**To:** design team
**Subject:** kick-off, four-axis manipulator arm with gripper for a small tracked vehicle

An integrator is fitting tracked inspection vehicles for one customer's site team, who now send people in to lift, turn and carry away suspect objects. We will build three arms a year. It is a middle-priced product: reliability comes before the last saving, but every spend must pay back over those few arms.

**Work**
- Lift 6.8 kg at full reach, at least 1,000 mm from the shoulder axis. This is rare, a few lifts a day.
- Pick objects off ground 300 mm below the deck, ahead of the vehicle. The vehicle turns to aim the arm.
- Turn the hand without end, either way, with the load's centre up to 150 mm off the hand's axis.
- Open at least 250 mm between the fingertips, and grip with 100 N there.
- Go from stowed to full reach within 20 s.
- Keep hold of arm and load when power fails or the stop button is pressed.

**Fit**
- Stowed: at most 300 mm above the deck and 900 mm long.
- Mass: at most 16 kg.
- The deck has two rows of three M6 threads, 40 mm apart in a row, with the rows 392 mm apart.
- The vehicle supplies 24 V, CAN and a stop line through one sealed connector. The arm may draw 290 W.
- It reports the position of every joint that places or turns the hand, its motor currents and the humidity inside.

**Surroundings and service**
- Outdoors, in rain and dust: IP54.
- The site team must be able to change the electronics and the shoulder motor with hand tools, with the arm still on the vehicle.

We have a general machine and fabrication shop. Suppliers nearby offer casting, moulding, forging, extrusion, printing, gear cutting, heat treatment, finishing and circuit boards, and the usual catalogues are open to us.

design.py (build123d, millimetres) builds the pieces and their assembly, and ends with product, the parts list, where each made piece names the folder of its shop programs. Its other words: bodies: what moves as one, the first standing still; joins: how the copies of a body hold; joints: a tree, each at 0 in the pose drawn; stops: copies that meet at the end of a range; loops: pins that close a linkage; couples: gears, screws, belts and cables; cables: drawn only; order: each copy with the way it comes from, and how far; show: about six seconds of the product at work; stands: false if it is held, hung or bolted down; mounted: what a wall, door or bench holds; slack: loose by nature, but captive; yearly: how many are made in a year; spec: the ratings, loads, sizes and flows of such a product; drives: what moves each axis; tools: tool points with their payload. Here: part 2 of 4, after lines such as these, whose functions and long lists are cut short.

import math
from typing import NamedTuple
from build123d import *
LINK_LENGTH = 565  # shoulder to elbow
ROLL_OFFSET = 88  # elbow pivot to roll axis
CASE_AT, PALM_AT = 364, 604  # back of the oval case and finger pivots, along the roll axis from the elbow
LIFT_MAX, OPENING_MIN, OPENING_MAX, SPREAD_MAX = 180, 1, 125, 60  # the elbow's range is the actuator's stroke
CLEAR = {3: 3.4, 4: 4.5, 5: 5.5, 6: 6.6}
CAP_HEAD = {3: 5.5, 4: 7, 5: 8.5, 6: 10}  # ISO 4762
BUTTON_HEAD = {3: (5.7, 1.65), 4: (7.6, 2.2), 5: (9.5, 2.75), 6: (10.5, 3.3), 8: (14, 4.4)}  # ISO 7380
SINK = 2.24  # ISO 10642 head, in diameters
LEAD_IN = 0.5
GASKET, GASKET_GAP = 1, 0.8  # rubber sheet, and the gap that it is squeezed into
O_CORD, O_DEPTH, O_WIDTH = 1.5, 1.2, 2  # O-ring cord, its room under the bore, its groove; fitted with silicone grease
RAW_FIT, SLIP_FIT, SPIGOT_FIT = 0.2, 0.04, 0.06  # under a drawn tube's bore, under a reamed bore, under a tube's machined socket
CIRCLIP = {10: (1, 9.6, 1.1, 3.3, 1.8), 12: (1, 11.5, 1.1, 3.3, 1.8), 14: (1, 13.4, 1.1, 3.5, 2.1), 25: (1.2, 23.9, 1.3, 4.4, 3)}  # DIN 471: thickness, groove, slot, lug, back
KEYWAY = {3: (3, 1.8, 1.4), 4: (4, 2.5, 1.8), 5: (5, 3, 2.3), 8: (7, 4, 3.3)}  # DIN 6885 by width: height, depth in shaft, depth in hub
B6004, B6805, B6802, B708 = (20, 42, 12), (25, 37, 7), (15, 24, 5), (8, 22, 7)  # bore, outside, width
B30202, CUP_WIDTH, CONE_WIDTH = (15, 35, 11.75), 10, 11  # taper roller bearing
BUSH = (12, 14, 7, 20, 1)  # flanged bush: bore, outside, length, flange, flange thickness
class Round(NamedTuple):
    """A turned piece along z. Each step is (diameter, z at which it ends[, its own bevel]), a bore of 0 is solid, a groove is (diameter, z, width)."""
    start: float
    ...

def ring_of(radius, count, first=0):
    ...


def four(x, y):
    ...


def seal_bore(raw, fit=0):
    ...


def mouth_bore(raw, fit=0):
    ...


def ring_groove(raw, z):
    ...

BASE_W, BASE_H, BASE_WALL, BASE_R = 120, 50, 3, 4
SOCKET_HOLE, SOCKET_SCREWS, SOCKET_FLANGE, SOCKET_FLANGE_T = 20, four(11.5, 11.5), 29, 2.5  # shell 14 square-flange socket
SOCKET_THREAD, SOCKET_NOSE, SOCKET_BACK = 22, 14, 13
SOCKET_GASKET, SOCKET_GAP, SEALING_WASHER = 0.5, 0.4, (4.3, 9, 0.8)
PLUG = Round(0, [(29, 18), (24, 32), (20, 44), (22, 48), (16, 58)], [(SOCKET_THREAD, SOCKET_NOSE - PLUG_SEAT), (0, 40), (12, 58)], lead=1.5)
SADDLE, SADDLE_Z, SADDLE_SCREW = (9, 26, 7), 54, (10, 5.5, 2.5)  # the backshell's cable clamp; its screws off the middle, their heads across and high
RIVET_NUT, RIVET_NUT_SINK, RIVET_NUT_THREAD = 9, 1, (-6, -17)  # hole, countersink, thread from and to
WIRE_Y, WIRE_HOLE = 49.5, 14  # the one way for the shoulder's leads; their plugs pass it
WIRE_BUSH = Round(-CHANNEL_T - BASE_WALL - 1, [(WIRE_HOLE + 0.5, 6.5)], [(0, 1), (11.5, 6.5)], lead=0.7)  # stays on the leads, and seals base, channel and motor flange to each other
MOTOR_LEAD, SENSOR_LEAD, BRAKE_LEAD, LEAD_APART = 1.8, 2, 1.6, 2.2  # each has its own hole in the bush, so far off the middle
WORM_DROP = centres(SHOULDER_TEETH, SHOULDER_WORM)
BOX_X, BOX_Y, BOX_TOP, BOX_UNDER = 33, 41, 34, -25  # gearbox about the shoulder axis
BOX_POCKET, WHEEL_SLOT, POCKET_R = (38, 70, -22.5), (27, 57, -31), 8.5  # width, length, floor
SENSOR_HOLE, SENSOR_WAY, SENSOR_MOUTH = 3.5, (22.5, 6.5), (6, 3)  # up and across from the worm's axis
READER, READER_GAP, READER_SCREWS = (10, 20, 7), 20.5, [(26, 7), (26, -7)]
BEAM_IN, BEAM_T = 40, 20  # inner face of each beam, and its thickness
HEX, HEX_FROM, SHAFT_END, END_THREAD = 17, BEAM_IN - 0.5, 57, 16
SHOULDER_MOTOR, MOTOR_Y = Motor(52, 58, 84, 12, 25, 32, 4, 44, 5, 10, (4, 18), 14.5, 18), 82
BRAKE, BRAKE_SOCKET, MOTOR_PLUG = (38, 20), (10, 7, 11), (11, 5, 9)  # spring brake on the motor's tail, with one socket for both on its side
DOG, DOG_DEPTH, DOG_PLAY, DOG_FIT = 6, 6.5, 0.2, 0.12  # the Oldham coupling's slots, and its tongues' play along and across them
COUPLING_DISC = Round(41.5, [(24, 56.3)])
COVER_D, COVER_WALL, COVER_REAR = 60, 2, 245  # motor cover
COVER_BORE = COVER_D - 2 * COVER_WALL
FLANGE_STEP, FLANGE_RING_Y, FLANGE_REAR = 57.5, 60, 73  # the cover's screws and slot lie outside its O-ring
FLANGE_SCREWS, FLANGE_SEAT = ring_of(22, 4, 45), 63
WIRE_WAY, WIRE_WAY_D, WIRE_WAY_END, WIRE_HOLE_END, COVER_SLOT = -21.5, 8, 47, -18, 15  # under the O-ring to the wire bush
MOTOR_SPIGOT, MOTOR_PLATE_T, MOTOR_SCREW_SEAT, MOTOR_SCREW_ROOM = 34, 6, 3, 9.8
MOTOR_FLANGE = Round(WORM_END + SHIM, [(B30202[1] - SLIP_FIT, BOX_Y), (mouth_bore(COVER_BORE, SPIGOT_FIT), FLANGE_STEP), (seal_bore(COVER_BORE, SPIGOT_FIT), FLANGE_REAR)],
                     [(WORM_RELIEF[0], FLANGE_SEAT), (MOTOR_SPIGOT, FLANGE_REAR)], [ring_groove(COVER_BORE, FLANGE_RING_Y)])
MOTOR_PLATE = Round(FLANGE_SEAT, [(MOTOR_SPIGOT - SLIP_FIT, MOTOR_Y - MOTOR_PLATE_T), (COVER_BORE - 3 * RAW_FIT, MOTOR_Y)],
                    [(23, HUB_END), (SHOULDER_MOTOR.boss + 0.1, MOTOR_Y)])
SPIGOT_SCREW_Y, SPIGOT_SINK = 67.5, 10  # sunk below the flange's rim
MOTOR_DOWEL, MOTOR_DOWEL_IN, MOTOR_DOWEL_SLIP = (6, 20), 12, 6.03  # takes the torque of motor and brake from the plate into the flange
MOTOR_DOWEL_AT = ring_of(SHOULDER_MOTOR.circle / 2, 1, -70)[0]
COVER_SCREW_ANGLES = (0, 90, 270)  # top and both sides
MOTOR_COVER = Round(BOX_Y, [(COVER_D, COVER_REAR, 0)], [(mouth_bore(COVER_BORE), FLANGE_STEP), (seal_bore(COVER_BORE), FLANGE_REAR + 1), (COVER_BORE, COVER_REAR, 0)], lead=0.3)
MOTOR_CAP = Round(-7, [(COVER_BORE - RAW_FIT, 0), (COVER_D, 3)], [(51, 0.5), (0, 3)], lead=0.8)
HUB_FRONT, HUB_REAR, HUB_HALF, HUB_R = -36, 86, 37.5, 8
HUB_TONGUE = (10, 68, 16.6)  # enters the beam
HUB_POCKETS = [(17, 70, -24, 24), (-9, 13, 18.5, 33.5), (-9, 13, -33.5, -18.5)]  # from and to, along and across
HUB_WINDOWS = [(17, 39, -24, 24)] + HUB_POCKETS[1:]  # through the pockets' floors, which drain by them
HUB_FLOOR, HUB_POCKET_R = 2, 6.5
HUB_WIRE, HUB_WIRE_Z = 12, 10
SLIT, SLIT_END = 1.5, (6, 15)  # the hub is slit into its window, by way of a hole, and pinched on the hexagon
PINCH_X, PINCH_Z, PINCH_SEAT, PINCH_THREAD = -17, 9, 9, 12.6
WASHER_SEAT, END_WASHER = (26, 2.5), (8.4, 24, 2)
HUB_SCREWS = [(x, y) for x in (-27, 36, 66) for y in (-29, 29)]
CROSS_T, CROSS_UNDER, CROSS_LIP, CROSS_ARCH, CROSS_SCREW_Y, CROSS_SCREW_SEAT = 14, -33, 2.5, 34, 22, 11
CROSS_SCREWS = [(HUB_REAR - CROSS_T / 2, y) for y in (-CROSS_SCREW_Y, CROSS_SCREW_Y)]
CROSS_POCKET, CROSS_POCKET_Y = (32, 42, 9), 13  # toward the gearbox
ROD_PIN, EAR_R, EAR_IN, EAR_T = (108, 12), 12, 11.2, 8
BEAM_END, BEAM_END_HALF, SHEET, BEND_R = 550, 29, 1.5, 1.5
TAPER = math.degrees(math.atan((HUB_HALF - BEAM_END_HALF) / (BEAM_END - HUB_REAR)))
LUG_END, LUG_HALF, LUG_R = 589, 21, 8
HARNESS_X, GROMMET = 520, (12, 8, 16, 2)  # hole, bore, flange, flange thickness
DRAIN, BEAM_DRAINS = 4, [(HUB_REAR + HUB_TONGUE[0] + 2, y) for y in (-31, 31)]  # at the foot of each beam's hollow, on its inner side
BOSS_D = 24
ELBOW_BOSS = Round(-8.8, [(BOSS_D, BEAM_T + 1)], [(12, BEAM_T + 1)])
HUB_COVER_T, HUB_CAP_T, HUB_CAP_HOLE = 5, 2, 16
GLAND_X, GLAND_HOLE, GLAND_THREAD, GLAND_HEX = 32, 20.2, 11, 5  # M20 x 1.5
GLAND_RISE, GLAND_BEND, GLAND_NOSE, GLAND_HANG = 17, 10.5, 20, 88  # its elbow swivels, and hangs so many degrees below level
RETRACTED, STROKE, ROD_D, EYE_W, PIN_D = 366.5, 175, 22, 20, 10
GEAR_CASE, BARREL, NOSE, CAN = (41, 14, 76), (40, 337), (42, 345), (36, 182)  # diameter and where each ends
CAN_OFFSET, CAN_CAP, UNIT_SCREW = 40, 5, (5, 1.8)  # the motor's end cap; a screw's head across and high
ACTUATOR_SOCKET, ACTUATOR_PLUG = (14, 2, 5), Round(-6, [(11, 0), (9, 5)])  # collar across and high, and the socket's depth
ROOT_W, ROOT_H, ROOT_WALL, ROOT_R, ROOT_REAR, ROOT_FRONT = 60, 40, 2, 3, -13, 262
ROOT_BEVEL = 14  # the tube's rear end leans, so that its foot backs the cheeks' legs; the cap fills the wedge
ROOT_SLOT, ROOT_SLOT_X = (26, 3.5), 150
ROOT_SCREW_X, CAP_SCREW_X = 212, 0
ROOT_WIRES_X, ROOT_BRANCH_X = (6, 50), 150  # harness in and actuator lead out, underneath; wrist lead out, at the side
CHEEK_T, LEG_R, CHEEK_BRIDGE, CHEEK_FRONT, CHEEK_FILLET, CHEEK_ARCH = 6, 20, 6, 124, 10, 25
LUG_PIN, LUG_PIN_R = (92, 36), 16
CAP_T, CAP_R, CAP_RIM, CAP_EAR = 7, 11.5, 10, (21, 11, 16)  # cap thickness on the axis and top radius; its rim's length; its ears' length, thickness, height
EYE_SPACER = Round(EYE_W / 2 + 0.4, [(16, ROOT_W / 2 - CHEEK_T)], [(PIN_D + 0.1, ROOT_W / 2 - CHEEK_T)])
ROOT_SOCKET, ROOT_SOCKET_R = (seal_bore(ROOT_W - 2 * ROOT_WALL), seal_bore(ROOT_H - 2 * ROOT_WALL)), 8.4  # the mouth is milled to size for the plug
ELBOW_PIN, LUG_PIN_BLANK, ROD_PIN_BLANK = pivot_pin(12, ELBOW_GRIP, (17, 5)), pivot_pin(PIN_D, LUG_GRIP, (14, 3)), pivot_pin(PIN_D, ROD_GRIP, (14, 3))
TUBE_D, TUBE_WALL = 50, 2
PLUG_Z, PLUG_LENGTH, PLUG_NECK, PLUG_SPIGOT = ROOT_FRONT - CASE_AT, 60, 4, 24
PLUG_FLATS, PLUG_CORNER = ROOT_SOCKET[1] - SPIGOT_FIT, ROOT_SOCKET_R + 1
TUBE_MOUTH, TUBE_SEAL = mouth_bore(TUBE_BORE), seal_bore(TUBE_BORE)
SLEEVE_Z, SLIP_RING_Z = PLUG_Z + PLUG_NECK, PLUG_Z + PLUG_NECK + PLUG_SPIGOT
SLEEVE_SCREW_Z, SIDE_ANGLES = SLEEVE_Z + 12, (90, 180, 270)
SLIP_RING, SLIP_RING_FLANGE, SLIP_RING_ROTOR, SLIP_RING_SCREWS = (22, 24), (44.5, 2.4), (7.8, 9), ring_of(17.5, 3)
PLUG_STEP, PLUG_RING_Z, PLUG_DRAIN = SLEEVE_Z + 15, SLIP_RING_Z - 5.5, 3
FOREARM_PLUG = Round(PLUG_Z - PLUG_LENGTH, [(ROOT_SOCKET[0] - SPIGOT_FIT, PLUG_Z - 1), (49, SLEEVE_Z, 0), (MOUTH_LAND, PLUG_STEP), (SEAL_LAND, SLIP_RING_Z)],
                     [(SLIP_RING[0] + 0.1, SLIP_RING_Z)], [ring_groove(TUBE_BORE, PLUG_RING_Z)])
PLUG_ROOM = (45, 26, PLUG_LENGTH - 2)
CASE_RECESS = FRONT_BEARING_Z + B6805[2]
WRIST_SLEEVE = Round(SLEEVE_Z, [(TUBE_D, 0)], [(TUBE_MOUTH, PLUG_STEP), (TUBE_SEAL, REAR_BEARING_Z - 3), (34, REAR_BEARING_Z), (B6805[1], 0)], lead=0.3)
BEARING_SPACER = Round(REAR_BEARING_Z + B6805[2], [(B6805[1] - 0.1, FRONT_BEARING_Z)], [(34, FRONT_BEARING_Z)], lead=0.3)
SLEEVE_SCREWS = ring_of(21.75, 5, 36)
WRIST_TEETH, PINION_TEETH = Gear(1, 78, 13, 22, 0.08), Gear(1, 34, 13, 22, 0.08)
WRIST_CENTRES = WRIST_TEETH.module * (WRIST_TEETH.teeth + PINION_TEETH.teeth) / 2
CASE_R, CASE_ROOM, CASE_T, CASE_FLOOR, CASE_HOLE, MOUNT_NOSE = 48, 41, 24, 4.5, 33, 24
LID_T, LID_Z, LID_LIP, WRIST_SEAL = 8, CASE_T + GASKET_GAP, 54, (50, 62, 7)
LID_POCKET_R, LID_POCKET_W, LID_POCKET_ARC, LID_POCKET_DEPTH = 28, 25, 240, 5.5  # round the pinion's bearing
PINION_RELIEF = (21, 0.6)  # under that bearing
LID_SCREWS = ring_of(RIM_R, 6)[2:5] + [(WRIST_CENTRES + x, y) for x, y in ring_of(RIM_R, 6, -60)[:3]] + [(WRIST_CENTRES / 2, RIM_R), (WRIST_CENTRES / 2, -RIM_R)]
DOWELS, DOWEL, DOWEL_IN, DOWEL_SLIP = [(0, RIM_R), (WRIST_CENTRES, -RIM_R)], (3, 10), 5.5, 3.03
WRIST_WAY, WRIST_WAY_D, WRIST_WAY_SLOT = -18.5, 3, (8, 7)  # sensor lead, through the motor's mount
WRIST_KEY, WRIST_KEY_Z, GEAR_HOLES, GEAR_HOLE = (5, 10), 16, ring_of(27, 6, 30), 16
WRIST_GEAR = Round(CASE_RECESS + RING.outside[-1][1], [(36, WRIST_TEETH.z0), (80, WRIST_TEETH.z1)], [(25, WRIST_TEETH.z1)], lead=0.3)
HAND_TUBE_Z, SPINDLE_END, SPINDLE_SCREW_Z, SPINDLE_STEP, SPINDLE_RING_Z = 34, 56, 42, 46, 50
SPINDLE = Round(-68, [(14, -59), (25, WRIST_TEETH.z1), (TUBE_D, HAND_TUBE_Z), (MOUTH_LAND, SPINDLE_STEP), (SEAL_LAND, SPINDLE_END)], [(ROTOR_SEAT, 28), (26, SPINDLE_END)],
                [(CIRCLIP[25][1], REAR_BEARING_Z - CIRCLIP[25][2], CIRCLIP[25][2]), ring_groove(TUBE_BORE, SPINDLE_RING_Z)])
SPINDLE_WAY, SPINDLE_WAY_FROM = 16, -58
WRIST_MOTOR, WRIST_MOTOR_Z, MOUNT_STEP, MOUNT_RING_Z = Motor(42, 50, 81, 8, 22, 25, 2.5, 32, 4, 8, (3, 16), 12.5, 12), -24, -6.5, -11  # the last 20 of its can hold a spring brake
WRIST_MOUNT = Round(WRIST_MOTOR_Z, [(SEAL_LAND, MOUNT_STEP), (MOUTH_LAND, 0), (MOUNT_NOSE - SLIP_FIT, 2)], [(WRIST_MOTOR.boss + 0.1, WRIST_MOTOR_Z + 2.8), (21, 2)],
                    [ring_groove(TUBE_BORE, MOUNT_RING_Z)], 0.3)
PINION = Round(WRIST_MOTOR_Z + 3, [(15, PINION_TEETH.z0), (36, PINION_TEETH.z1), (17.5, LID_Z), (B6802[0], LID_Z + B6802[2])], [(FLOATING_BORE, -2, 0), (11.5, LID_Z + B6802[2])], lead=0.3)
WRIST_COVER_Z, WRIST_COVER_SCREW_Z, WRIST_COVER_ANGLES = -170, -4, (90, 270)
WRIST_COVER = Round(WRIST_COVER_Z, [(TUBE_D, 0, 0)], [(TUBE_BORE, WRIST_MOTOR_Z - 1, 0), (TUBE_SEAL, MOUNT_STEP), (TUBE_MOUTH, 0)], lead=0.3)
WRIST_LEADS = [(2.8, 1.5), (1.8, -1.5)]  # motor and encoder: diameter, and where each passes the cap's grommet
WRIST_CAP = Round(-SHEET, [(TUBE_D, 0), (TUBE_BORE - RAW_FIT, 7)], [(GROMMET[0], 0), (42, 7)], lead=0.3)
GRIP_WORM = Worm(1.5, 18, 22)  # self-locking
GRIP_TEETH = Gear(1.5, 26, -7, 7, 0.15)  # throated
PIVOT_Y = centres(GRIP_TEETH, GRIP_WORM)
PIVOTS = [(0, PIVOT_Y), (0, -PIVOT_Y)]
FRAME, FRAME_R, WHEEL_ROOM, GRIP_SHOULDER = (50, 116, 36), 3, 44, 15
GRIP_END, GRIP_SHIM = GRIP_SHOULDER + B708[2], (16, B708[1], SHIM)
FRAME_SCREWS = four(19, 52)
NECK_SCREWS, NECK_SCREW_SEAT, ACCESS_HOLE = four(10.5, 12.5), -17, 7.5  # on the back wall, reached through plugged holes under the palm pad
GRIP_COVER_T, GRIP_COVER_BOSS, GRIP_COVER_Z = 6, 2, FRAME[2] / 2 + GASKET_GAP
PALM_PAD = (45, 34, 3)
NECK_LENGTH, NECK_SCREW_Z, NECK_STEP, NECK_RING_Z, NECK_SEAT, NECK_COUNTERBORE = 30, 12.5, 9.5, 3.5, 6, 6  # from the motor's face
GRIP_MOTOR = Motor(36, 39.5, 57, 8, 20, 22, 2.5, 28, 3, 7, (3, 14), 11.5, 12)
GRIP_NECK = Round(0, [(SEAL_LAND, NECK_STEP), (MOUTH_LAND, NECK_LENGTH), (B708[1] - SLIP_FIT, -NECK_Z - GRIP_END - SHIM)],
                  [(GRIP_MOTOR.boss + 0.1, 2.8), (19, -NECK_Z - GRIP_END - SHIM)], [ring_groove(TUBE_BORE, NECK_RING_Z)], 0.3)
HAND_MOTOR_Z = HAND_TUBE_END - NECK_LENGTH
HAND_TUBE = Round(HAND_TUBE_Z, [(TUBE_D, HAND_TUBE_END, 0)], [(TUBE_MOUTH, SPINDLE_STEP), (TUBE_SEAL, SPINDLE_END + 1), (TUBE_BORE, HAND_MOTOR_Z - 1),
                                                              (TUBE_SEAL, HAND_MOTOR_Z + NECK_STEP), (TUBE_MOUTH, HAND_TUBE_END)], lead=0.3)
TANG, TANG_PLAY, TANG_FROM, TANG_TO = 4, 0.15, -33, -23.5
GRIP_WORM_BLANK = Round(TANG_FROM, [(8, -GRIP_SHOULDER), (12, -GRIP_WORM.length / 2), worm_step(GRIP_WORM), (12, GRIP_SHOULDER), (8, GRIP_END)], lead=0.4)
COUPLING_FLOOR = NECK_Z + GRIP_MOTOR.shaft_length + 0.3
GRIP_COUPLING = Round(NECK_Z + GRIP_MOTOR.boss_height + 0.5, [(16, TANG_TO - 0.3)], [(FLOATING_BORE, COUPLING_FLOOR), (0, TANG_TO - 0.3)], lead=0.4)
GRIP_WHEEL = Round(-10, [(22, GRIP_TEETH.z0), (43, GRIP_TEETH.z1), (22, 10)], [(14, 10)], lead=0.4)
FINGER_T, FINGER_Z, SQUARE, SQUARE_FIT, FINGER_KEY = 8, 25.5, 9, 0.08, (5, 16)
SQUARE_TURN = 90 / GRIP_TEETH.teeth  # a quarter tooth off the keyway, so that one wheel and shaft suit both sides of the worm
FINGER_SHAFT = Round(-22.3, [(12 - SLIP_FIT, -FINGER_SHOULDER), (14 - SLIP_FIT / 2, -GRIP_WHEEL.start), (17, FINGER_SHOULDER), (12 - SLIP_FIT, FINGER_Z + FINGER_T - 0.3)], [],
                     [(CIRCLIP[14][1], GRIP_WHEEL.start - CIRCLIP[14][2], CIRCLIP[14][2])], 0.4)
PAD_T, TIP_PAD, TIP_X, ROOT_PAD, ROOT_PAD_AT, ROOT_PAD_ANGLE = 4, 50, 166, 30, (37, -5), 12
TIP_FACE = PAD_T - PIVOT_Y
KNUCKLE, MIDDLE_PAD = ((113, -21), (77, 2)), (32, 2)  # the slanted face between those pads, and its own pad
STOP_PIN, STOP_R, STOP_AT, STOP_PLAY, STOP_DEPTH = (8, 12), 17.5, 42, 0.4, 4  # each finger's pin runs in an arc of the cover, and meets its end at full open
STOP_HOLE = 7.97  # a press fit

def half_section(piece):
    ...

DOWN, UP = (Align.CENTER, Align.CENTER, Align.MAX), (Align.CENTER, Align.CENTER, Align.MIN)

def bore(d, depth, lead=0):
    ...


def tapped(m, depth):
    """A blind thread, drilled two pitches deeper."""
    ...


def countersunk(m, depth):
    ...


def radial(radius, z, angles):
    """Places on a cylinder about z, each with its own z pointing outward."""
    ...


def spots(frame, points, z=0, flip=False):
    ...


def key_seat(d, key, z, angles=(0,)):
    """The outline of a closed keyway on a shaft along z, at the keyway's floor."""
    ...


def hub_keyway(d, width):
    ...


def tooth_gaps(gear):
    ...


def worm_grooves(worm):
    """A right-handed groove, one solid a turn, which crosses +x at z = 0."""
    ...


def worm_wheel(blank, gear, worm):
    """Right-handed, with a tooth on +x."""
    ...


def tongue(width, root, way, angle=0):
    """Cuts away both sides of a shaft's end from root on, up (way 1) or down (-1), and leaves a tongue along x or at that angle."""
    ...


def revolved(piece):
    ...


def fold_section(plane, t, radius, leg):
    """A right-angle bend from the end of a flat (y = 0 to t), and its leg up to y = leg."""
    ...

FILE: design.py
def make_coupling_disc():
    """Slides across the worm's tongue one way and across the hub's the other, so that neither shaft pulls the other off its line."""
    d, end = COUPLING_DISC.outside[0]
    with BuildPart() as disc:
        revolve(half_section(COUPLING_DISC), Axis.Z)
        with Locations((0, 0, COUPLING_DISC.start)):
            Box(d + 2, DOG, DOG_DEPTH, align=UP, mode=Mode.SUBTRACT)
        with Locations((0, 0, end)):
            Box(DOG, d + 2, DOG_DEPTH, align=DOWN, mode=Mode.SUBTRACT)
    return disc.part


def make_motor_flange():
    with BuildPart() as flange:
        revolve(half_section(MOTOR_FLANGE), Axis.Z)
        with Locations((0, 0, FLANGE_REAR)):
            with Locations(FLANGE_SCREWS):
                bore(CLEAR[4], FLANGE_REAR - BOX_Y)
                bore(7.5, FLANGE_REAR - FLANGE_SEAT)
            with Locations(SENSOR_WAY):
                bore(SENSOR_HOLE, FLANGE_REAR - BOX_Y)
                bore(*SENSOR_MOUTH)
            with Locations((WIRE_WAY, 0)):
                bore(WIRE_WAY_D, FLANGE_REAR - WIRE_WAY_END)
            with Locations(MOTOR_DOWEL_AT):
                bore(MOTOR_DOWEL[0], MOTOR_DOWEL_IN + 1)
        with Locations(radial(COVER_D / 2, WIRE_Y, [180])):
            bore(WIRE_HOLE, COVER_D / 2 + WIRE_HOLE_END)
        with Locations(radial(mouth_bore(COVER_BORE) / 2, WIRE_Y, COVER_SCREW_ANGLES)):
            tapped(4, 8)
        with Locations(radial(seal_bore(COVER_BORE) / 2, SPIGOT_SCREW_Y, COVER_SCREW_ANGLES)):
            bore(CLEAR[4], 12, (SPIGOT_SINK - CLEAR[4]) / 2)
    return flange.part


def motor_holes(motor, first=45):
    return ring_of(motor.circle / 2, 4, first)


def make_motor_plate():
    with BuildPart() as plate:
        revolve(half_section(MOTOR_PLATE), Axis.Z)
        with Locations(spots(Pos(), motor_holes(SHOULDER_MOTOR), MOTOR_Y - MOTOR_PLATE_T, True)):
            bore(CLEAR[5], MOTOR_PLATE_T)
            bore(MOTOR_SCREW_ROOM, MOTOR_PLATE_T - MOTOR_SCREW_SEAT)
        with Locations((*MOTOR_DOWEL_AT, MOTOR_Y)):
            bore(MOTOR_DOWEL_SLIP, MOTOR_PLATE_T)
        with BuildSketch(Plane.XY.offset(MOTOR_Y)):  # lets the motor's leads by
            SlotCenterPoint((WIRE_WAY - 5, 0), (WIRE_WAY, 0), WIRE_WAY_D)
        extrude(amount=-MOTOR_PLATE_T, mode=Mode.SUBTRACT)
        with Locations(radial(MOTOR_SPIGOT / 2, SPIGOT_SCREW_Y, COVER_SCREW_ANGLES)):
            bore(4, 8)
    return plate.part


def make_motor_cover():
    with BuildPart() as cover:
        revolve(half_section(MOTOR_COVER), Axis.Z)
        with Locations(radial(COVER_D / 2, WIRE_Y, COVER_SCREW_ANGLES)):
            bore(CLEAR[4], 2 * COVER_WALL)
        with BuildSketch(*radial(COVER_D / 2, BOX_Y, [180])):  # open, so that the cover slides off past the wire bush
            SlotCenterToCenter(2 * (WIRE_Y - BOX_Y), COVER_SLOT)
        extrude(amount=-2 * COVER_WALL, mode=Mode.SUBTRACT)
    return cover.part


def make_motor_cap():
    return revolved(MOTOR_CAP)


# ================================================================ lower link
def hub_outline():
    with BuildSketch() as outline:
        with Locations((HUB_FRONT, 0)):
            Rectangle(HUB_REAR - HUB_FRONT, 2 * HUB_HALF, align=(Align.MIN, Align.CENTER))
        fillet(outline.vertices().group_by(Axis.X)[0], HUB_R)
    return outline.sketch


PINCH = Pos(PINCH_X, PINCH_SEAT, PINCH_Z) * Rot(-90, 0, 0)  # the pinch screw's seat


def make_hub_block():
    with BuildPart() as hub:
        extrude(hub_outline(), BEAM_T)
        with Locations((HUB_REAR, 0, BEAM_T / 2)):
            Box(*HUB_TONGUE, align=(Align.MIN, Align.CENTER, Align.CENTER))
        for rooms, floor in ((HUB_POCKETS, HUB_FLOOR), (HUB_WINDOWS, 0)):
            with BuildSketch(Plane.XY.offset(floor)):
                for x0, x1, y0, y1 in rooms:
                    with Locations((x0, y0)):
                        RectangleRounded(x1 - x0, y1 - y0, HUB_POCKET_R, align=Align.MIN)
            extrude(amount=BEAM_T, mode=Mode.SUBTRACT)
        with BuildSketch():
            RegularPolygon(HEX / 2, 6, major_radius=False)
        extrude(amount=BEAM_T, mode=Mode.SUBTRACT)
        with Locations((0, 0, BEAM_T)):
            bore(*WASHER_SEAT)
            with Locations(HUB_SCREWS):
                tapped(4, 8.2)
            with Locations(CROSS_SCREWS):
                bore(CLEAR[6], BEAM_T)
                bore(11, BEAM_T - CROSS_SCREW_SEAT)
        with Locations(Pos(HUB_REAR + HUB_TONGUE[0], 0, HUB_WIRE_Z) * Rot(0, 90, 0)):
            bore(HUB_WIRE, HUB_REAR + HUB_TONGUE[0] - HUB_POCKETS[0][1])
        with Locations((SLIT_END[1], 0, BEAM_T)):
            bore(SLIT_END[0], BEAM_T)
            Box(SLIT_END[1] - HUB_FRONT, SLIT, BEAM_T, align=(Align.MAX, Align.CENTER, Align.MAX), mode=Mode.SUBTRACT)
        with Locations(PINCH):
            bore(CLEAR[6], PINCH_SEAT)
            Cylinder(11 / 2, HUB_HALF, align=UP, mode=Mode.SUBTRACT)
            tapped(6, PINCH_SEAT + PINCH_THREAD)
    return hub.part


def beam_side(inset):
    """The beam's tapered side and its lug, drawn in from the outer edges by inset."""
    with BuildSketch() as side:
        upper = [(HUB_REAR, HUB_HALF - inset), (BEAM_END, BEAM_END_HALF - inset), (BEAM_END + 4, LUG_HALF + 1), (LUG_END, LUG_HALF)]
        Polygon(*[(x, -y) for x, y in upper], *upper[::-1], align=None)
        fillet(side.vertices().group_by(Axis.X)[-1], LUG_R)
        with Locations((LINK_LENGTH, 0)):
            Circle((BOSS_D + RAW_FIT) / 2, mode=Mode.SUBTRACT)
    return side.sketch


FOLD_INSET = SHEET + BEND_R
FOLD_LENGTH = math.hypot(BEAM_END - HUB_REAR, HUB_HALF - BEAM_END_HALF)


def make_beam_channel():
    """The web's outer face is z = 0, and the flanges rise from it."""
    with BuildPart() as beam:
        extrude(beam_side(FOLD_INSET), SHEET)
        along, out = Vector(1, 0, 0).rotate(Axis.Z, -TAPER), Vector(0, 1, 0).rotate(Axis.Z, -TAPER)
        flange = extrude(fold_section(Plane((HUB_REAR, HUB_HALF - FOLD_INSET, 0), out, along), SHEET, BEND_R, BEAM_T - SHEET), FOLD_LENGTH, mode=Mode.PRIVATE)
        add(flange)
        mirror(flange, Plane.XZ)
    return beam.part


def make_beam_plate():
    with BuildPart() as plate:
        extrude(beam_side(SHEET / 4), SHEET)
        with Locations((HARNESS_X, 0, SHEET)):
            bore(GROMMET[0], SHEET)
        with Locations(BEAM_DRAINS):
            Hole(DRAIN / 2)
    return plate.part


def make_elbow_boss():
    return revolved(ELBOW_BOSS)


def make_cross_member():
    """In the link's frame, with z from its middle."""
    with BuildPart() as member:
        with BuildSketch(Plane.YZ.offset(HUB_REAR - CROSS_T)):
            with Locations((HUB_HALF, 0)):
                Rectangle(HUB_HALF - CROSS_UNDER, 2 * BEAM_IN, align=(Align.MAX, Align.CENTER))
                Rectangle(CROSS_LIP, 2 * (BEAM_IN + BEAM_T), align=(Align.MIN, Align.CENTER))
            with Locations((-WORM_DROP, 0)):
                Circle(CROSS_ARCH, mode=Mode.SUBTRACT)  # clears the motor cover when stowed
        extrude(amount=CROSS_T)
        with BuildSketch(Plane.YZ.offset(HUB_REAR - CROSS_T)):
            with Locations((CROSS_POCKET_Y, 0)):
                RectangleRounded(*CROSS_POCKET[:2], POCKET_R)
        extrude(amount=CROSS_POCKET[2], mode=Mode.SUBTRACT)
        with BuildSketch(Plane.XY.offset(EAR_IN), Plane.XY.offset(-EAR_IN - EAR_T)):
            with Locations(ROD_PIN):
                Rectangle(ROD_PIN[0] - HUB_REAR, 2 * EAR_R, align=(Align.MAX, Align.CENTER))
                Circle(EAR_R)
                Circle(PIN_D / 2, mode=Mode.SUBTRACT)
        extrude(amount=EAR_T)
        for side in (1, -1):
            with Locations(spots(Pos(), CROSS_SCREWS[:1], side * BEAM_IN, side < 0)):
                bore(6, 16)
            with Locations(spots(Pos(), CROSS_SCREWS[1:], side * BEAM_IN, side < 0)):
                tapped(6, 11)
    return member.part


def hub_plate(t, *holes):
    """holes: each one's diameter and place along the link."""
    with BuildPart() as plate:
        extrude(hub_outline(), t)
        with Locations(HUB_SCREWS):
            Hole(CLEAR[4] / 2)
        for d, x in holes:
            with Locations((x, 0)):
                Hole(d / 2)
    return plate.part


def make_hub_cover():
    return hub_plate(HUB_COVER_T, (HUB_CAP_HOLE, 0), (GLAND_HOLE, GLAND_X))


def make_hub_cap():
    return hub_plate(HUB_CAP_T, (HUB_CAP_HOLE, 0))


def make_elbow_pin():
    return revolved(ELBOW_PIN)


def make_lug_pin():
    return revolved(LUG_PIN_BLANK)


def make_rod_pin():
    return revolved(ROD_PIN_BLANK)


def make_eye_spacer():
    return revolved(EYE_SPACER)


# ================================================================ forearm
def root_face(angle, z):
    """A place on the rectangular tube, z along the roll axis from the elbow: 0 the motor's side, 90 the top."""
    return radial((ROOT_W if angle % 180 == 0 else ROOT_H) / 2, z, [angle])[0]


ROOT_GROMMETS = [root_face(270, x) for x in ROOT_WIRES_X] + [root_face(0, ROOT_BRANCH_X)]
ROOT_END = Plane(Pos(0, 0, ROOT_REAR) * Rot(ROOT_BEVEL, 0, 0))  # where tube and cap meet
CAP_REAR = ROOT_REAR - CAP_T


def make_forearm_tube():
    with BuildPart() as tube:
        with BuildSketch(Plane.XY.offset(CAP_REAR)):
            RectangleRounded(ROOT_W, ROOT_H, ROOT_R)
            RectangleRounded(ROOT_W - 2 * ROOT_WALL, ROOT_H - 2 * ROOT_WALL, ROOT_R - ROOT_WALL, mode=Mode.SUBTRACT)
        extrude(amount=ROOT_FRONT - CAP_REAR)
        split(bisect_by=ROOT_END, keep=Keep.TOP)
        with BuildSketch(Plane.XY.offset(ROOT_FRONT)):
            RectangleRounded(*ROOT_SOCKET, ROOT_SOCKET_R)
        extrude(amount=-PLUG_LENGTH - 1, mode=Mode.SUBTRACT)
        with BuildSketch(root_face(90, ROOT_SLOT_X)):
            SlotOverall(*ROOT_SLOT, rotation=90)
        extrude(amount=-ROOT_WALL, mode=Mode.SUBTRACT)
        with Locations([root_face(a, ROOT_SCREW_X) for a in SIDE_ANGLES] + [root_face(a, CAP_SCREW_X) for a in (0, 180)]):
            bore(CLEAR[4], ROOT_WALL)
        with Locations(ROOT_GROMMETS):
            bore(GROMMET[0], ROOT_WALL)
    return tube.part


def make_cheek():
    top = ROLL_OFFSET - ROOT_H / 2
    with BuildPart() as cheek:
        with BuildSketch() as outline:
            with Locations((-LEG_R, top)):
                Rectangle(CHEEK_FRONT + LEG_R, CHEEK_BRIDGE, align=(Align.MIN, Align.MAX))
            for (x, y), r in (((0, 0), LEG_R), (LUG_PIN, LUG_PIN_R)):
                with Locations((x, y)):
                    Rectangle(2 * r, top - y, align=(Align.CENTER, Align.MIN))
                    Circle(r)
            for start, end, radius in ((0, LUG_PIN[0], CHEEK_ARCH), (LUG_PIN[0], CHEEK_FRONT - 1, CHEEK_FILLET)):
                fillet(outline.vertices().filter_by(lambda v: abs(v.Y - top + CHEEK_BRIDGE) < 0.01 and start < v.X < end), radius)
            Circle(BUSH[1] / 2, mode=Mode.SUBTRACT)
            with Locations(LUG_PIN):
                Circle(PIN_D / 2, mode=Mode.SUBTRACT)
        extrude(amount=CHEEK_T)
    return cheek.part


def make_forearm_cap():
    inner_w, inner_h = ROOT_W - 2 * ROOT_WALL - 0.5, ROOT_H - 2 * ROOT_WALL - 0.5
    with BuildPart() as cap:
        with Locations((0, 0, CAP_REAR)):
            Box(ROOT_W, ROOT_H, 2 * CAP_T, align=UP)
        split(bisect_by=ROOT_END, keep=Keep.BOTTOM)
        with BuildSketch(Plane.XY.offset(CAP_REAR)):
            RectangleRounded(inner_w, inner_h, 2)
            RectangleRounded(inner_w - 5, inner_h - 5, 1, mode=Mode.SUBTRACT)
        extrude(amount=CAP_T + CAP_RIM)
        with Locations([(s * (inner_w - CAP_EAR[1]) / 2, 0, CAP_REAR) for s in (1, -1)]):
            Box(CAP_EAR[1], CAP_EAR[2], CAP_T + CAP_EAR[0], align=UP)
        fillet(cap.edges().group_by(Axis.Z)[0].sort_by(Axis.Y)[-1], CAP_R)
        with Locations([root_face(a, CAP_SCREW_X) for a in (0, 180)]):
            bore(3.3, ROOT_WALL + CAP_EAR[1] + 1)
    return cap.part


def make_forearm_plug():
    with BuildPart() as plug:
        revolve(half_section(FOREARM_PLUG), Axis.Z)
        with BuildSketch(Plane.XY.offset(PLUG_Z)):
            Circle(ROOT_W)
            RectangleRounded(ROOT_SOCKET[0], PLUG_FLATS, PLUG_CORNER, mode=Mode.SUBTRACT)
        extrude(amount=-PLUG_LENGTH, mode=Mode.SUBTRACT)
        with BuildSketch(Plane.XY.offset(FOREARM_PLUG.start)):
            RectangleRounded(*PLUG_ROOM[:2], 9.5)
        extrude(amount=PLUG_ROOM[2], mode=Mode.SUBTRACT)
        with Locations([Pos(0, 0, -CASE_AT) * root_face(a, ROOT_SCREW_X) for a in SIDE_ANGLES]):
            bore(4, 12)
        with Locations(radial(TUBE_MOUTH / 2, SLEEVE_SCREW_Z, SIDE_ANGLES)):
            tapped(4, 8)
        with Locations(radial(TUBE_D / 2, PLUG_Z + PLUG_NECK / 2, [270])):
            bore(PLUG_DRAIN, TUBE_D / 2)
        with Locations(spots(Pos(), SLIP_RING_SCREWS, SLIP_RING_Z)):
            tapped(5, 7.2)
    return plug.part


def make_wrist_sleeve():
    with BuildPart() as sleeve:
        revolve(half_section(WRIST_SLEEVE), Axis.Z)
        with Locations(radial(TUBE_D / 2, SLEEVE_SCREW_Z, SIDE_ANGLES)):
            bore(CLEAR[4], 5)
        with Locations(SLEEVE_SCREWS):
            tapped(3, 8.5)
    return sleeve.part


def make_bearing_spacer():
    return revolved(BEARING_SPACER)


def oval(radius):
    with BuildSketch() as outline:
        with Locations((WRIST_CENTRES / 2, 0)):
            SlotCenterToCenter(WRIST_CENTRES, 2 * radius)
    return outline.sketch


def make_wrist_case():
    with BuildPart() as case:
        extrude(oval(CASE_R), CASE_T)
        extrude(Pos(0, 0, CASE_FLOOR) * oval(CASE_ROOM), CASE_T, mode=Mode.SUBTRACT)
        with Locations((0, 0, CASE_FLOOR)):
            bore(CASE_HOLE, CASE_FLOOR)
            with Locations(SLEEVE_SCREWS):
                countersunk(3, CASE_FLOOR)
            with Locations((WRIST_CENTRES, 0)):
                bore(MOUNT_NOSE, CASE_FLOOR)
                with Locations(motor_holes(WRIST_MOTOR)):
                    bore(CLEAR[4], CASE_FLOOR)
                with Locations((WRIST_WAY, 0)):
                    bore(WRIST_WAY_D, CASE_FLOOR)
        with Locations(Rot(180, 0, 0)):
            bore(B6805[1], CASE_RECESS, 0.3)  # the front bearing is the pilot between case and sleeve
            with Locations(READER_SCREWS):
                countersunk(3, CASE_FLOOR)
        with Locations(spots(Pos(), LID_SCREWS, CASE_T)):
            tapped(3, 8.2)
        with Locations(spots(Pos(), DOWELS, CASE_T)):
            bore(DOWEL[0], DOWEL_IN + 1)
    return case.part


def make_wrist_gasket():
    with BuildPart() as gasket:
        extrude(oval(CASE_R), GASKET)
        extrude(oval(CASE_ROOM), GASKET, mode=Mode.SUBTRACT)
        with Locations(LID_SCREWS + DOWELS):
            Hole(CLEAR[3] / 2)
    return gasket.part

def make_wrist_lid():
    with BuildPart() as lid:
        extrude(oval(CASE_R), LID_T)
        with Locations((0, 0, LID_T)):
            bore(WRIST_SEAL[1], WRIST_SEAL[2], LEAD_IN)
            bore(LID_LIP, LID_T)
            with Locations(LID_SCREWS):
                bore(CLEAR[3], LID_T)
        with Locations(spots(Pos(), [(WRIST_CENTRES, 0)], 0, True)):
            bore(B6802[1], B6802[2], 0.3)
            bore(PINION_RELIEF[0], B6802[2] + PINION_RELIEF[1])
        with BuildSketch():
            with BuildLine(mode=Mode.PRIVATE):
                middle = CenterArc((WRIST_CENTRES, 0), LID_POCKET_R, -LID_POCKET_ARC / 2, LID_POCKET_ARC)
            SlotArc(middle, LID_POCKET_W)
        extrude(amount=LID_POCKET_DEPTH, mode=Mode.SUBTRACT)
        with Locations(spots(Pos(), DOWELS, 0, True)):
            bore(DOWEL_SLIP, 5)
    return lid.part


SQUARE_ANGLES = (45, 135, 225, 315)


def make_spindle():
    with BuildPart() as spindle:
        revolve(half_section(SPINDLE), Axis.Z)
        with Locations((0, 0, SPINDLE_END)):
            bore(SPINDLE_WAY, SPINDLE_END - SPINDLE_WAY_FROM)
        extrude(key_seat(25, WRIST_KEY, WRIST_KEY_Z), 5, mode=Mode.SUBTRACT)
        with Locations(radial(TUBE_MOUTH / 2, SPINDLE_SCREW_Z, SQUARE_ANGLES)):
            tapped(4, 7.6)
    return spindle.part


def make_wrist_gear():
    with BuildPart() as gear:
        revolve(half_section(WRIST_GEAR), Axis.Z)
        add(tooth_gaps(WRIST_TEETH), mode=Mode.SUBTRACT)
        hub_keyway(25, WRIST_KEY[0])
        with Locations(GEAR_HOLES):
            Hole(GEAR_HOLE / 2)
    return gear.part


def make_wrist_pinion():
    with BuildPart() as pinion:
        revolve(half_section(PINION), Axis.Z)
        add(tooth_gaps(PINION_TEETH), mode=Mode.SUBTRACT)
        hub_keyway(WRIST_MOTOR.shaft, WRIST_MOTOR.key[0])
    return pinion.part


def make_wrist_mount():
    with BuildPart() as mount:
        revolve(half_section(WRIST_MOUNT), Axis.Z)
        with Locations(motor_holes(WRIST_MOTOR)):
            bore(CLEAR[4], -WRIST_MOTOR_Z)
        with Locations((WRIST_WAY, 0)):
            bore(WRIST_WAY_D, -WRIST_MOTOR_Z)
        with BuildSketch(Plane.XY.offset(WRIST_MOTOR_Z)):
            with Locations((WRIST_WAY - 5, 0)):
                SlotCenterToCenter(10, WRIST_WAY_SLOT[0])
        extrude(amount=WRIST_WAY_SLOT[1], mode=Mode.SUBTRACT)
        with Locations(radial(TUBE_MOUTH / 2, WRIST_COVER_SCREW_Z, WRIST_COVER_ANGLES)):
            tapped(3, 7.6)
    return mount.part


def round_tube(piece, m, levels, angles):
    with BuildPart() as tube:
        revolve(half_section(piece), Axis.Z)
        for z in levels:
            with Locations(radial(TUBE_D / 2, z, angles)):
                bore(CLEAR[m], 2 * TUBE_WALL)
    return tube.part


def make_wrist_cover():
    return round_tube(WRIST_COVER, 3, [WRIST_COVER_SCREW_Z], WRIST_COVER_ANGLES)


def make_wrist_cap():
    return revolved(WRIST_CAP)


# ================================================================ hand
def make_hand_tube():
    return round_tube(HAND_TUBE, 4, [SPINDLE_SCREW_Z, HAND_MOTOR_Z + NECK_SCREW_Z], SQUARE_ANGLES)


def make_grip_neck():
    with BuildPart() as neck:
        revolve(half_section(GRIP_NECK), Axis.Z)
        with Locations((0, 0, NECK_LENGTH)):
            with Locations(motor_holes(GRIP_MOTOR, 0)):
                bore(CLEAR[3], NECK_LENGTH)
                bore(NECK_COUNTERBORE, NECK_LENGTH - NECK_SEAT)
            with Locations(NECK_SCREWS):
                tapped(4, 9.2)
        with Locations(radial(TUBE_MOUTH / 2, NECK_SCREW_Z, SQUARE_ANGLES)):
            tapped(4, 7.8)
    return neck.part


FRAME_FACES = [Location(Plane((s * FRAME[0] / 2, 0, 0), (0, s, 0), (s, 0, 0))) for s in (1, -1)]  # palm and back
GREASE_PORTS = radial(FRAME[1] / 2, 0, (90, 270))  # one in each end


def frame_section():
    with BuildSketch() as section:
        RectangleRounded(*FRAME[:2], FRAME_R)
        Rectangle(2 * GRIP_SHOULDER, 2 * PIVOT_Y, mode=Mode.SUBTRACT)
        with Locations(PIVOTS):
            Circle(WHEEL_ROOM / 2, mode=Mode.SUBTRACT)
    return section.sketch


def make_grip_frame():
    with BuildPart() as frame:
        extrude(frame_section(), FRAME[2] / 2, both=True)
        with Locations(FRAME_FACES[1]):
            bore(B708[1], FRAME[0] / 2 + GRIP_END, LEAD_IN)
            bore(18, FRAME[0] / 2 + GRIP_END + 0.6)
        with Locations(spots(FRAME_FACES[0], NECK_SCREWS)):
            bore(CLEAR[4], FRAME[0])
            bore(ACCESS_HOLE, FRAME[0] / 2 - NECK_SCREW_SEAT)
        with Locations(GREASE_PORTS):
            bore(4, (FRAME[1] - WHEEL_ROOM) / 2 - PIVOT_Y + 1)
        for side in (1, -1):
            with Locations(spots(Pos(), FRAME_SCREWS, side * FRAME[2] / 2, side < 0)):
                tapped(4, 10.4)
    return frame.part


def make_grip_gasket():
    with BuildPart() as gasket:
        extrude(frame_section(), GASKET)
        with Locations(FRAME_SCREWS):
            Hole(CLEAR[4] / 2)
    return gasket.part


def grip_cover(seat_depth):
    with BuildPart() as cover:
        with BuildSketch():
            RectangleRounded(*FRAME[:2], FRAME_R)
        extrude(amount=GRIP_COVER_T)
        with Locations(PIVOTS):
            Cylinder((WHEEL_ROOM - 0.1) / 2, GRIP_COVER_BOSS, align=DOWN)  # spigots, which centre the cover in the frame
        with Locations(spots(Pos(), PIVOTS, -GRIP_COVER_BOSS, True)):
            bore(BUSH[1], seat_depth, 0.3)
        with Locations(spots(Pos(), FRAME_SCREWS, GRIP_COVER_T)):
            countersunk(4, GRIP_COVER_T)
    return cover.part


def stop_arcs():
    """From a little past shut to where a pin meets its end at full open."""
    with BuildSketch() as arcs:
        with BuildLine(mode=Mode.PRIVATE):
            middle = CenterArc(PIVOTS[0], STOP_R, STOP_AT - 2, SPREAD_MAX + 2 - math.degrees(STOP_PLAY / 2 / STOP_R))
        SlotArc(middle, STOP_PIN[0] + STOP_PLAY)
        mirror(about=Plane.XZ)
    return arcs.sketch


def make_finger_cover():
    with BuildPart() as cover:
        add(grip_cover(GRIP_COVER_T + GRIP_COVER_BOSS))
        extrude(Pos(0, 0, GRIP_COVER_T) * stop_arcs(), -STOP_DEPTH, mode=Mode.SUBTRACT)
    return cover.part


def make_under_cover():
    return grip_cover(BUSH[2] - BUSH[4] + 0.4)


def make_grip_worm():
    with BuildPart() as worm:
        revolve(half_section(GRIP_WORM_BLANK), Axis.Z)
        for groove in worm_grooves(GRIP_WORM):
            add(groove, mode=Mode.SUBTRACT)
        tongue(TANG - TANG_PLAY, TANG_TO, -1)
    return worm.part


def make_grip_coupling():
    with BuildPart() as coupling:
        revolve(half_section(GRIP_COUPLING), Axis.Z)
        with Locations((0, 0, COUPLING_FLOOR - 0.5)):  # open to the bore, so that the keyway runs out into it
            Box(20, TANG, 20, align=UP, mode=Mode.SUBTRACT)
        hub_keyway(GRIP_MOTOR.shaft, GRIP_MOTOR.key[0])
    return coupling.part


def make_grip_wheel():
    with BuildPart() as wheel:
        add(worm_wheel(GRIP_WHEEL, GRIP_TEETH, GRIP_WORM))
        hub_keyway(14, FINGER_KEY[0])
    return wheel.part


def make_finger_shaft():
    with BuildPart() as shaft:
        revolve(half_section(FINGER_SHAFT), Axis.Z)
        extrude(key_seat(14, FINGER_KEY, 0), 5, mode=Mode.SUBTRACT)
        with BuildSketch(Plane.XY.offset(FINGER_Z)):
            Circle(SQUARE)
            Rectangle(SQUARE - SQUARE_FIT, SQUARE - SQUARE_FIT, rotation=-SQUARE_TURN, mode=Mode.SUBTRACT)
        extrude(amount=FINGER_T, mode=Mode.SUBTRACT)
        with Locations((0, 0, FINGER_SHAFT.outside[-1][1])):
            tapped(5, 10)
    return shaft.part


def finger_outline():
    """x toward the tip and y outward, when shut."""
    seat_end = Vector(*ROOT_PAD_AT) + Vector(ROOT_PAD + 3, 0).rotate(Axis.Z, ROOT_PAD_ANGLE)
    with BuildSketch() as outline:
        with BuildLine():
            inner = Polyline((TIP_X, -17), (TIP_X, TIP_FACE), (TIP_X - TIP_PAD, TIP_FACE), *KNUCKLE, seat_end, ROOT_PAD_AT, (28, -5), (8, -14))
            boss = ThreePointArc(inner @ 1, (-11, -11), (-15, 6))
            heel = ThreePointArc(boss @ 1, (-4, 23), (15, 32))
            ThreePointArc(heel @ 1, (97, 25), inner @ 0)
        make_face()
    return outline.sketch


def make_finger():
    with BuildPart() as finger:
        extrude(finger_outline(), FINGER_T / 2, both=True)
        Box(SQUARE, SQUARE, FINGER_T, mode=Mode.SUBTRACT)
        with PolarLocations(STOP_R, 1, STOP_AT):
            Hole(STOP_HOLE / 2)
    return finger.part


def pad(length, width, t):
    with BuildPart() as rubber:
        with BuildSketch():
            RectangleRounded(length, width, 1)
        extrude(amount=t)
    return rubber.part


def make_tip_pad():
    return pad(TIP_PAD, FINGER_T, PAD_T)


def make_root_pad():
    return pad(ROOT_PAD, FINGER_T, PAD_T)


def make_middle_pad():
    return pad(MIDDLE_PAD[0], FINGER_T, MIDDLE_PAD[1])


def make_palm_pad():
    return pad(*PALM_PAD)


# ================================================================ bought parts
def hex_socket(top, across, depth):
    with BuildSketch(Plane.XY.offset(top)) as socket:
        RegularPolygon(across / 2, 6, major_radius=False)
    extrude(socket.sketch, -depth, mode=Mode.SUBTRACT)


def screw(m, length, head):
    """head: its outline (r, z) from the shank outward and up."""
    with BuildPart() as bolt:
        with BuildSketch(Plane.XZ):
            Polygon((0, -length), (0.38 * m, -length), (m / 2, 0.12 * m - length), *head, (0, head[-1][1]), align=None)
        revolve(axis=Axis.Z)
        hex_socket(head[-1][1], 0.62 * m, 0.35 * m)
    return bolt.part


def cap_screw(m, length):
    return screw(m, length, [(m / 2, 0), (CAP_HEAD[m] / 2, 0), (CAP_HEAD[m] / 2, 0.9 * m), (0.45 * CAP_HEAD[m], m)])


def button_screw(m, length):
    d, high = BUTTON_HEAD[m]
    return screw(m, length, [(m / 2, 0), (d / 2, 0), (d / 2, 0.15 * high), (0.44 * d, 0.45 * high), (0.4 * m + 0.15 * (d - m), high)])


def sunk_screw(m, length):
    return screw(m, length, [(m / 2, (1 - SINK) * m / 2), (SINK * m / 2, 0)])


def ring(inside, outside, width, lead=0.2):
    return revolved(Round(0, [(outside, width)], [(inside, width)], lead=lead))


def race(size):
    return size[0] + 0.32 * (size[1] - size[0])


def inner_ring(size):
    return ring(size[0], race(size), size[2], 0.3)


def outer_ring(size):
    with BuildPart() as outer:
        add(ring(race(size) + 0.4, size[1], size[2], 0.3))
        with Locations(Pos(0, 0, size[2]), Rot(180, 0, 0)):
            bore(size[1] - 0.22 * (size[1] - size[0]), 0.3)  # the seals lie below the ring's faces
    return outer.part


CUP_RACE = (27, 31.7)  # across, at the back and at the front


def make_taper_cup():
    """From its back."""
    with BuildPart() as cup:
        revolve(half_section(Round(0, [(B30202[1], CUP_WIDTH)], lead=0.6)), Axis.Z)
        Cone(CUP_RACE[0] / 2, CUP_RACE[1] / 2, CUP_WIDTH, align=UP, mode=Mode.SUBTRACT)
    return cup.part


def make_taper_cone():
    """With its rollers as one ring, from the cup's back."""
    inside, _, width = B30202
    roller = lambda z: (CUP_RACE[0] + (CUP_RACE[1] - CUP_RACE[0]) * z / CUP_WIDTH) / 2 - 0.04
    front, low, high = width - CONE_WIDTH, 2, CUP_WIDTH - 0.5
    with BuildPart() as cone:
        with BuildSketch(Plane.XZ):
            Polygon((inside / 2, front), (10, front), (10, low), (roller(low), low), (roller(high), high), (12.5, high), (12.5, width),
                    (inside / 2 + 0.6, width), (inside / 2, width - 0.6), align=None)
        revolve(axis=Axis.Z)
    return cone.part


def lip_seal(shaft, outside, width):
    with BuildPart() as seal:
        with BuildSketch(Plane.XZ):
            Polygon((shaft / 2 + 0.8, 0), (outside / 2, 0), (outside / 2, width), (outside / 2 - 1.3, width), (outside / 2 - 1.3, 1.5),
                    (shaft / 2 + 2, 1.5), (shaft / 2 + 2, width - 1), (shaft / 2, width - 1.5), (shaft / 2, width - 2.3), align=None)
        revolve(axis=Axis.Z)
    return seal.part


def o_ring(inside, cord=O_CORD):
    with BuildPart() as torus:
        Torus((inside + cord) / 2, cord / 2)
    return torus.part


def ring_in(raw, frame, groove_z):
    return frame * Pos(0, 0, groove_z + O_WIDTH / 2) * o_ring(ring_groove(raw, groove_z)[0])


def make_rivet_nut():
    """As set, its neck folded behind the wall."""
    r, (top, bottom) = RIVET_NUT / 2, RIVET_NUT_THREAD
    with BuildPart() as nut:
        with BuildSketch(Plane.XZ):
            Polygon((0, bottom - 2.5), (r - 0.5, bottom - 2.5), (r, bottom - 2), (r, -BASE_WALL - 1.5), (6, -BASE_WALL - 1.2), (6, -BASE_WALL), (r, -BASE_WALL),
                    (r, -RIVET_NUT_SINK), (r + RIVET_NUT_SINK, 0), (3.6, 0), (3.6, top), (3, top), (3, bottom), (0, bottom - 1.5), align=None)
        revolve(axis=Axis.Z)
    return nut.part


def make_bush():
    inside, outside, length, flange, wall = BUSH
    with BuildPart() as bush:
        with Locations((0, 0, wall - length)):
            Cylinder(outside / 2, length, align=UP)
        chamfer(bush.edges().filter_by(GeomType.CIRCLE).sort_by(Axis.Z)[0], 0.6, 0.6 * math.tan(math.radians(20)), reference=bush.faces().filter_by(GeomType.CYLINDER)[0])
        Cylinder(flange / 2, wall, align=UP)
        Cylinder(inside / 2, 3 * length, mode=Mode.SUBTRACT)
        fillet(bush.edges().filter_by(GeomType.CIRCLE).group_by(Axis.Z)[-1].sort_by(SortBy.RADIUS)[0], 0.9 * wall)
        with Locations((0, -flange / 2, 0)):
            Box(0.1 + 0.008 * outside, flange, 3 * length, mode=Mode.SUBTRACT)  # the joint of the rolled strip
    return bush.part


def grommet(panel):
    hole, inside, flange, t = GROMMET
    with BuildPart() as rubber:
        Cylinder(flange / 2, t, align=UP)
        fillet(rubber.edges().filter_by(GeomType.CIRCLE), 0.4 * t)
        Cylinder(hole / 2, panel, align=DOWN)
        with Locations((0, 0, -panel)):  # tapered lip, pushed through from outside
            Cone(hole / 2 - 0.5, hole / 2 + 1, t, align=DOWN)
        Hole(inside / 2)
        fillet(rubber.edges().filter_by(GeomType.CIRCLE).filter_by(lambda e: abs(e.radius - inside / 2) < 0.01), 0.2 * t)
    return rubber.part


def make_wire_bush():
    with BuildPart() as bush:
        revolve(half_section(WIRE_BUSH), Axis.Z)
        for d, place in zip((MOTOR_LEAD, MOTOR_LEAD, BRAKE_LEAD, SENSOR_LEAD), four(LEAD_APART, LEAD_APART)):
            with Locations(place):
                Hole(d / 2)
    return bush.part


def make_cap_grommet():
    with BuildPart() as rubber:
        add(grommet(SHEET))
        Cylinder(GROMMET[0] / 2, 1, align=DOWN)  # skin, pierced for each lead
        for d, v in WRIST_LEADS:
            with Locations((0, -v)):
                bore(d, 1)
    return rubber.part


def key(size):
    with BuildPart() as bar:
        with BuildSketch():
            SlotOverall(size[1], size[0])
        extrude(amount=KEYWAY[size[0]][0])
    return bar.part


def circlip(d):
    t, groove, _, lug, back = CIRCLIP[d]
    with BuildPart() as clip:
        with BuildSketch():
            with Locations((0, 0.2 * back)):
                Circle(groove / 2 + 0.8 * back)
            with Locations((0, -0.3 * groove)):
                Rectangle(3 * lug, groove, align=(Align.CENTER, Align.MAX))
            Circle(groove / 2 + lug, mode=Mode.INTERSECT)
            Circle(groove / 2, mode=Mode.SUBTRACT)
            Rectangle(lug, 2 * groove, align=(Align.CENTER, Align.MAX), mode=Mode.SUBTRACT)
        extrude(amount=t)
    return clip.part


def motor_gearbox(motor):
    with BuildPart() as box:
        room = [(0, -motor.thread_depth), (motor.collar + 0.2, 3.1 - motor.thread_depth), (motor.shaft + 0.2, motor.boss_height)]
        revolve(half_section(Round(-motor.gearbox, [(motor.d, 0), (motor.boss, motor.boss_height)], room, lead=0.4)), Axis.Z)
        with Locations(motor_holes(motor)):
            bore(motor.thread, motor.thread_depth)
    return box.part


def motor_can(motor):
    end = -motor.gearbox - motor.can
    with BuildPart() as can:
        revolve(half_section(Round(end - 2, [(0.32 * motor.d, end), (motor.d - 0.2, -motor.gearbox)], lead=1)), Axis.Z)
        with Locations((0, motor.d / 3, end), (0, -motor.d / 3, end)):
            Box(4, 0.5, 5, align=DOWN)  # terminals
    return can.part


BRAKE_Z = -SHOULDER_MOTOR.gearbox - SHOULDER_MOTOR.can
BRAKE_PLUG = Pos(-2, BRAKE[0] / 2 + BRAKE_SOCKET[1] / 2 - 0.5, BRAKE_Z - BRAKE_SOCKET[2] / 2 - 2)  # the socket's mouth


def make_shoulder_motor():
    return revolved(Round(BRAKE_Z, [(SHOULDER_MOTOR.d - 0.2, -SHOULDER_MOTOR.gearbox)], lead=1))


def make_shoulder_brake():
    with BuildPart() as brake:
        revolve(half_section(Round(BRAKE_Z - BRAKE[1], [(BRAKE[0], BRAKE_Z)], lead=0.8)), Axis.Z)
        with Locations(BRAKE_PLUG):
            Box(*BRAKE_SOCKET, align=(Align.MIN, Align.CENTER, Align.CENTER))
            Box(*MOTOR_PLUG, mode=Mode.SUBTRACT)
    return brake.part


def make_motor_plug():
    with BuildPart() as housing:
        with Locations(BRAKE_PLUG):
            Box(*MOTOR_PLUG)
    return housing.part


def motor_shaft(motor):
    with BuildPart() as shaft:
        revolve(half_section(Round(-motor.thread_depth, [(motor.collar, 3 - motor.thread_depth), (motor.shaft, motor.shaft_length)], lead=0.4)), Axis.Z)
        extrude(key_seat(motor.shaft, motor.key, motor.key_z), 5, mode=Mode.SUBTRACT)
    return shaft.part


def motor_key(motor, face):
    return key_places(face, motor.shaft, motor.key, motor.key_z)[0] * key(motor.key)


def make_reader():
    with BuildPart() as reader:
        with Locations((READER_GAP, 0, 0)):
            Box(*READER, align=(Align.MIN, Align.CENTER, Align.MIN))
        with Locations(READER_SCREWS):
            Hole(1.5)
    return reader.part


def make_slip_ring():
    with BuildPart() as stator:
        revolve(half_section(Round(-SLIP_RING[1], [(SLIP_RING[0], 0), SLIP_RING_FLANGE], [(0, -5), (SLIP_RING_ROTOR[0] + 0.2, SLIP_RING_FLANGE[1])], lead=0.3)), Axis.Z)
        with Locations(SLIP_RING_SCREWS):
            Hole(CLEAR[5] / 2)
    return stator.part


def make_slip_ring_rotor():
    return revolved(Round(-5, [(SLIP_RING_ROTOR[0], SLIP_RING_FLANGE[1] + SLIP_RING_ROTOR[1])], lead=0.3))


def socket_flange():
    with BuildSketch() as flange:
        RectangleRounded(SOCKET_FLANGE, SOCKET_FLANGE, 3)
        with Locations(SOCKET_SCREWS):
            Circle(CLEAR[3] / 2, mode=Mode.SUBTRACT)
    return flange.sketch


def make_socket_gasket():
    with BuildPart() as gasket:
        extrude(socket_flange(), SOCKET_GASKET)
        Hole(SOCKET_HOLE / 2)
    return gasket.part


def make_socket():
    with BuildPart() as socket:
        extrude(socket_flange(), SOCKET_FLANGE_T)
        revolve(half_section(Round(-SOCKET_BACK, [(SOCKET_HOLE - 0.5, 0), (SOCKET_THREAD, SOCKET_NOSE)])), Axis.Z)
        with Locations((0, 0, SOCKET_NOSE)):
            bore(17, 8)
        with Locations((0, 8.5, SOCKET_NOSE)):
            Box(2, 2, 8, align=DOWN)  # master key
    return socket.part


def screw_head(d, high):
    """Of a screw that is part of a bought unit."""
    with BuildPart() as head:
        Cylinder(d / 2, high, align=UP)
        fillet(head.edges().sort_by(Axis.Z)[-1], 0.5 * high)
        hex_socket(high, 0.4 * d, 0.6 * high)
    return head.part


def make_arm_plug():
    off, *head = SADDLE_SCREW
    with BuildPart() as shell:
        revolve(half_section(PLUG), Axis.Z)
        with Locations((0, 0, SADDLE_Z)):
            Box(*SADDLE)
            Box(1, SADDLE[1], SADDLE[2], mode=Mode.SUBTRACT)  # between the clamp's halves
            Cylinder(PLUG.inside[-1][0] / 2, SADDLE[2], mode=Mode.SUBTRACT)
        with Locations([Pos(0, y, SADDLE_Z) * Rot(0, 90, 0) for y in (-off, off)]):
            Cylinder(1.5, SADDLE[0])
            add(Pos(0, 0, SADDLE[0] / 2) * screw_head(*head))
    return shell.part


def hexagon(across):
    with BuildSketch() as outline:
        RegularPolygon(across / 2, 6, major_radius=False, rotation=30)
    return outline.sketch


def make_gland_nipple():
    with BuildPart() as nipple:
        extrude(hexagon(24), GLAND_HEX)
        revolve(half_section(Round(-GLAND_THREAD, [(20, 0)])), Axis.Z)
        revolve(half_section(Round(-GLAND_THREAD, [(13, 0.5), (19.1, 2.5), (16.1, GLAND_HEX)], lead=0)), Axis.Z, mode=Mode.SUBTRACT)
    return nipple.part


GLAND_OUTLET = Pos(GLAND_BEND, 0, GLAND_RISE) * Rot(0, 90, 0)


def make_gland_elbow():
    heel = GLAND_RISE - GLAND_BEND
    with BuildPart() as elbow:
        revolve(half_section(Round(0.6, [(19, 2.4), (16, GLAND_HEX + 0.1), (19, heel)], [(12, heel)], lead=0)), Axis.Z)
        with BuildSketch(Plane.XY.offset(heel)):
            Circle(9.5)
            Circle(6, mode=Mode.SUBTRACT)
        revolve(axis=Axis((GLAND_BEND, 0, heel), (0, 1, 0)), revolution_arc=90)
        with Locations(GLAND_OUTLET):
            add(revolved(Round(0, [(18, 5), (22, 15), (17, GLAND_NOSE)], [(12.2, GLAND_NOSE)])))
    return elbow.part


def make_gland_nut():
    with BuildPart() as nut:
        extrude(hexagon(26), -GLAND_HEX)
        Hole(10)
    return nut.part


def make_actuator_case():
    d, low, high = GEAR_CASE
    with BuildPart() as case:
        with BuildSketch(Plane.XY.offset(low)):
            with Locations((-CAN_OFFSET / 2, 0)):
                SlotCenterToCenter(CAN_OFFSET, d)
        extrude(amount=high - low)
        fillet(case.edges().group_by(Axis.Z)[0], 4)
        with BuildSketch(Plane.XY.offset(high - 16)):  # joint of the case's halves
            with Locations((-CAN_OFFSET / 2, 0)):
                SlotCenterToCenter(CAN_OFFSET, d + 1)
                SlotCenterToCenter(CAN_OFFSET, d - 1.2, mode=Mode.SUBTRACT)
        extrude(amount=0.8, mode=Mode.SUBTRACT)
        with Locations((-CAN_OFFSET / 2, 0, low)):  # its lead plugs in here
            Cylinder(ACTUATOR_SOCKET[0] / 2, ACTUATOR_SOCKET[1], align=DOWN)
        with Locations((-CAN_OFFSET / 2, 0, low - ACTUATOR_SOCKET[1])):
            Cylinder(ACTUATOR_PLUG.outside[-1][0] / 2, ACTUATOR_SOCKET[2], align=UP, mode=Mode.SUBTRACT)
        with Locations([(-CAN_OFFSET / 2, s * (d / 2 - 4), high) for s in (1, -1)]):
            add(screw_head(*UNIT_SCREW))
        with BuildSketch(Plane.XZ):
            Circle(ROD_D / 2)
            Rectangle(ROD_D, low + 1, align=(Align.CENTER, Align.MIN))
            Circle((PIN_D + 0.05) / 2, mode=Mode.SUBTRACT)
        extrude(amount=EYE_W / 2, both=True)
    return case.part


def make_actuator_barrel():
    return revolved(Round(GEAR_CASE[2], [BARREL], [(BARREL[0] - 6, BARREL[1])], lead=0.3))
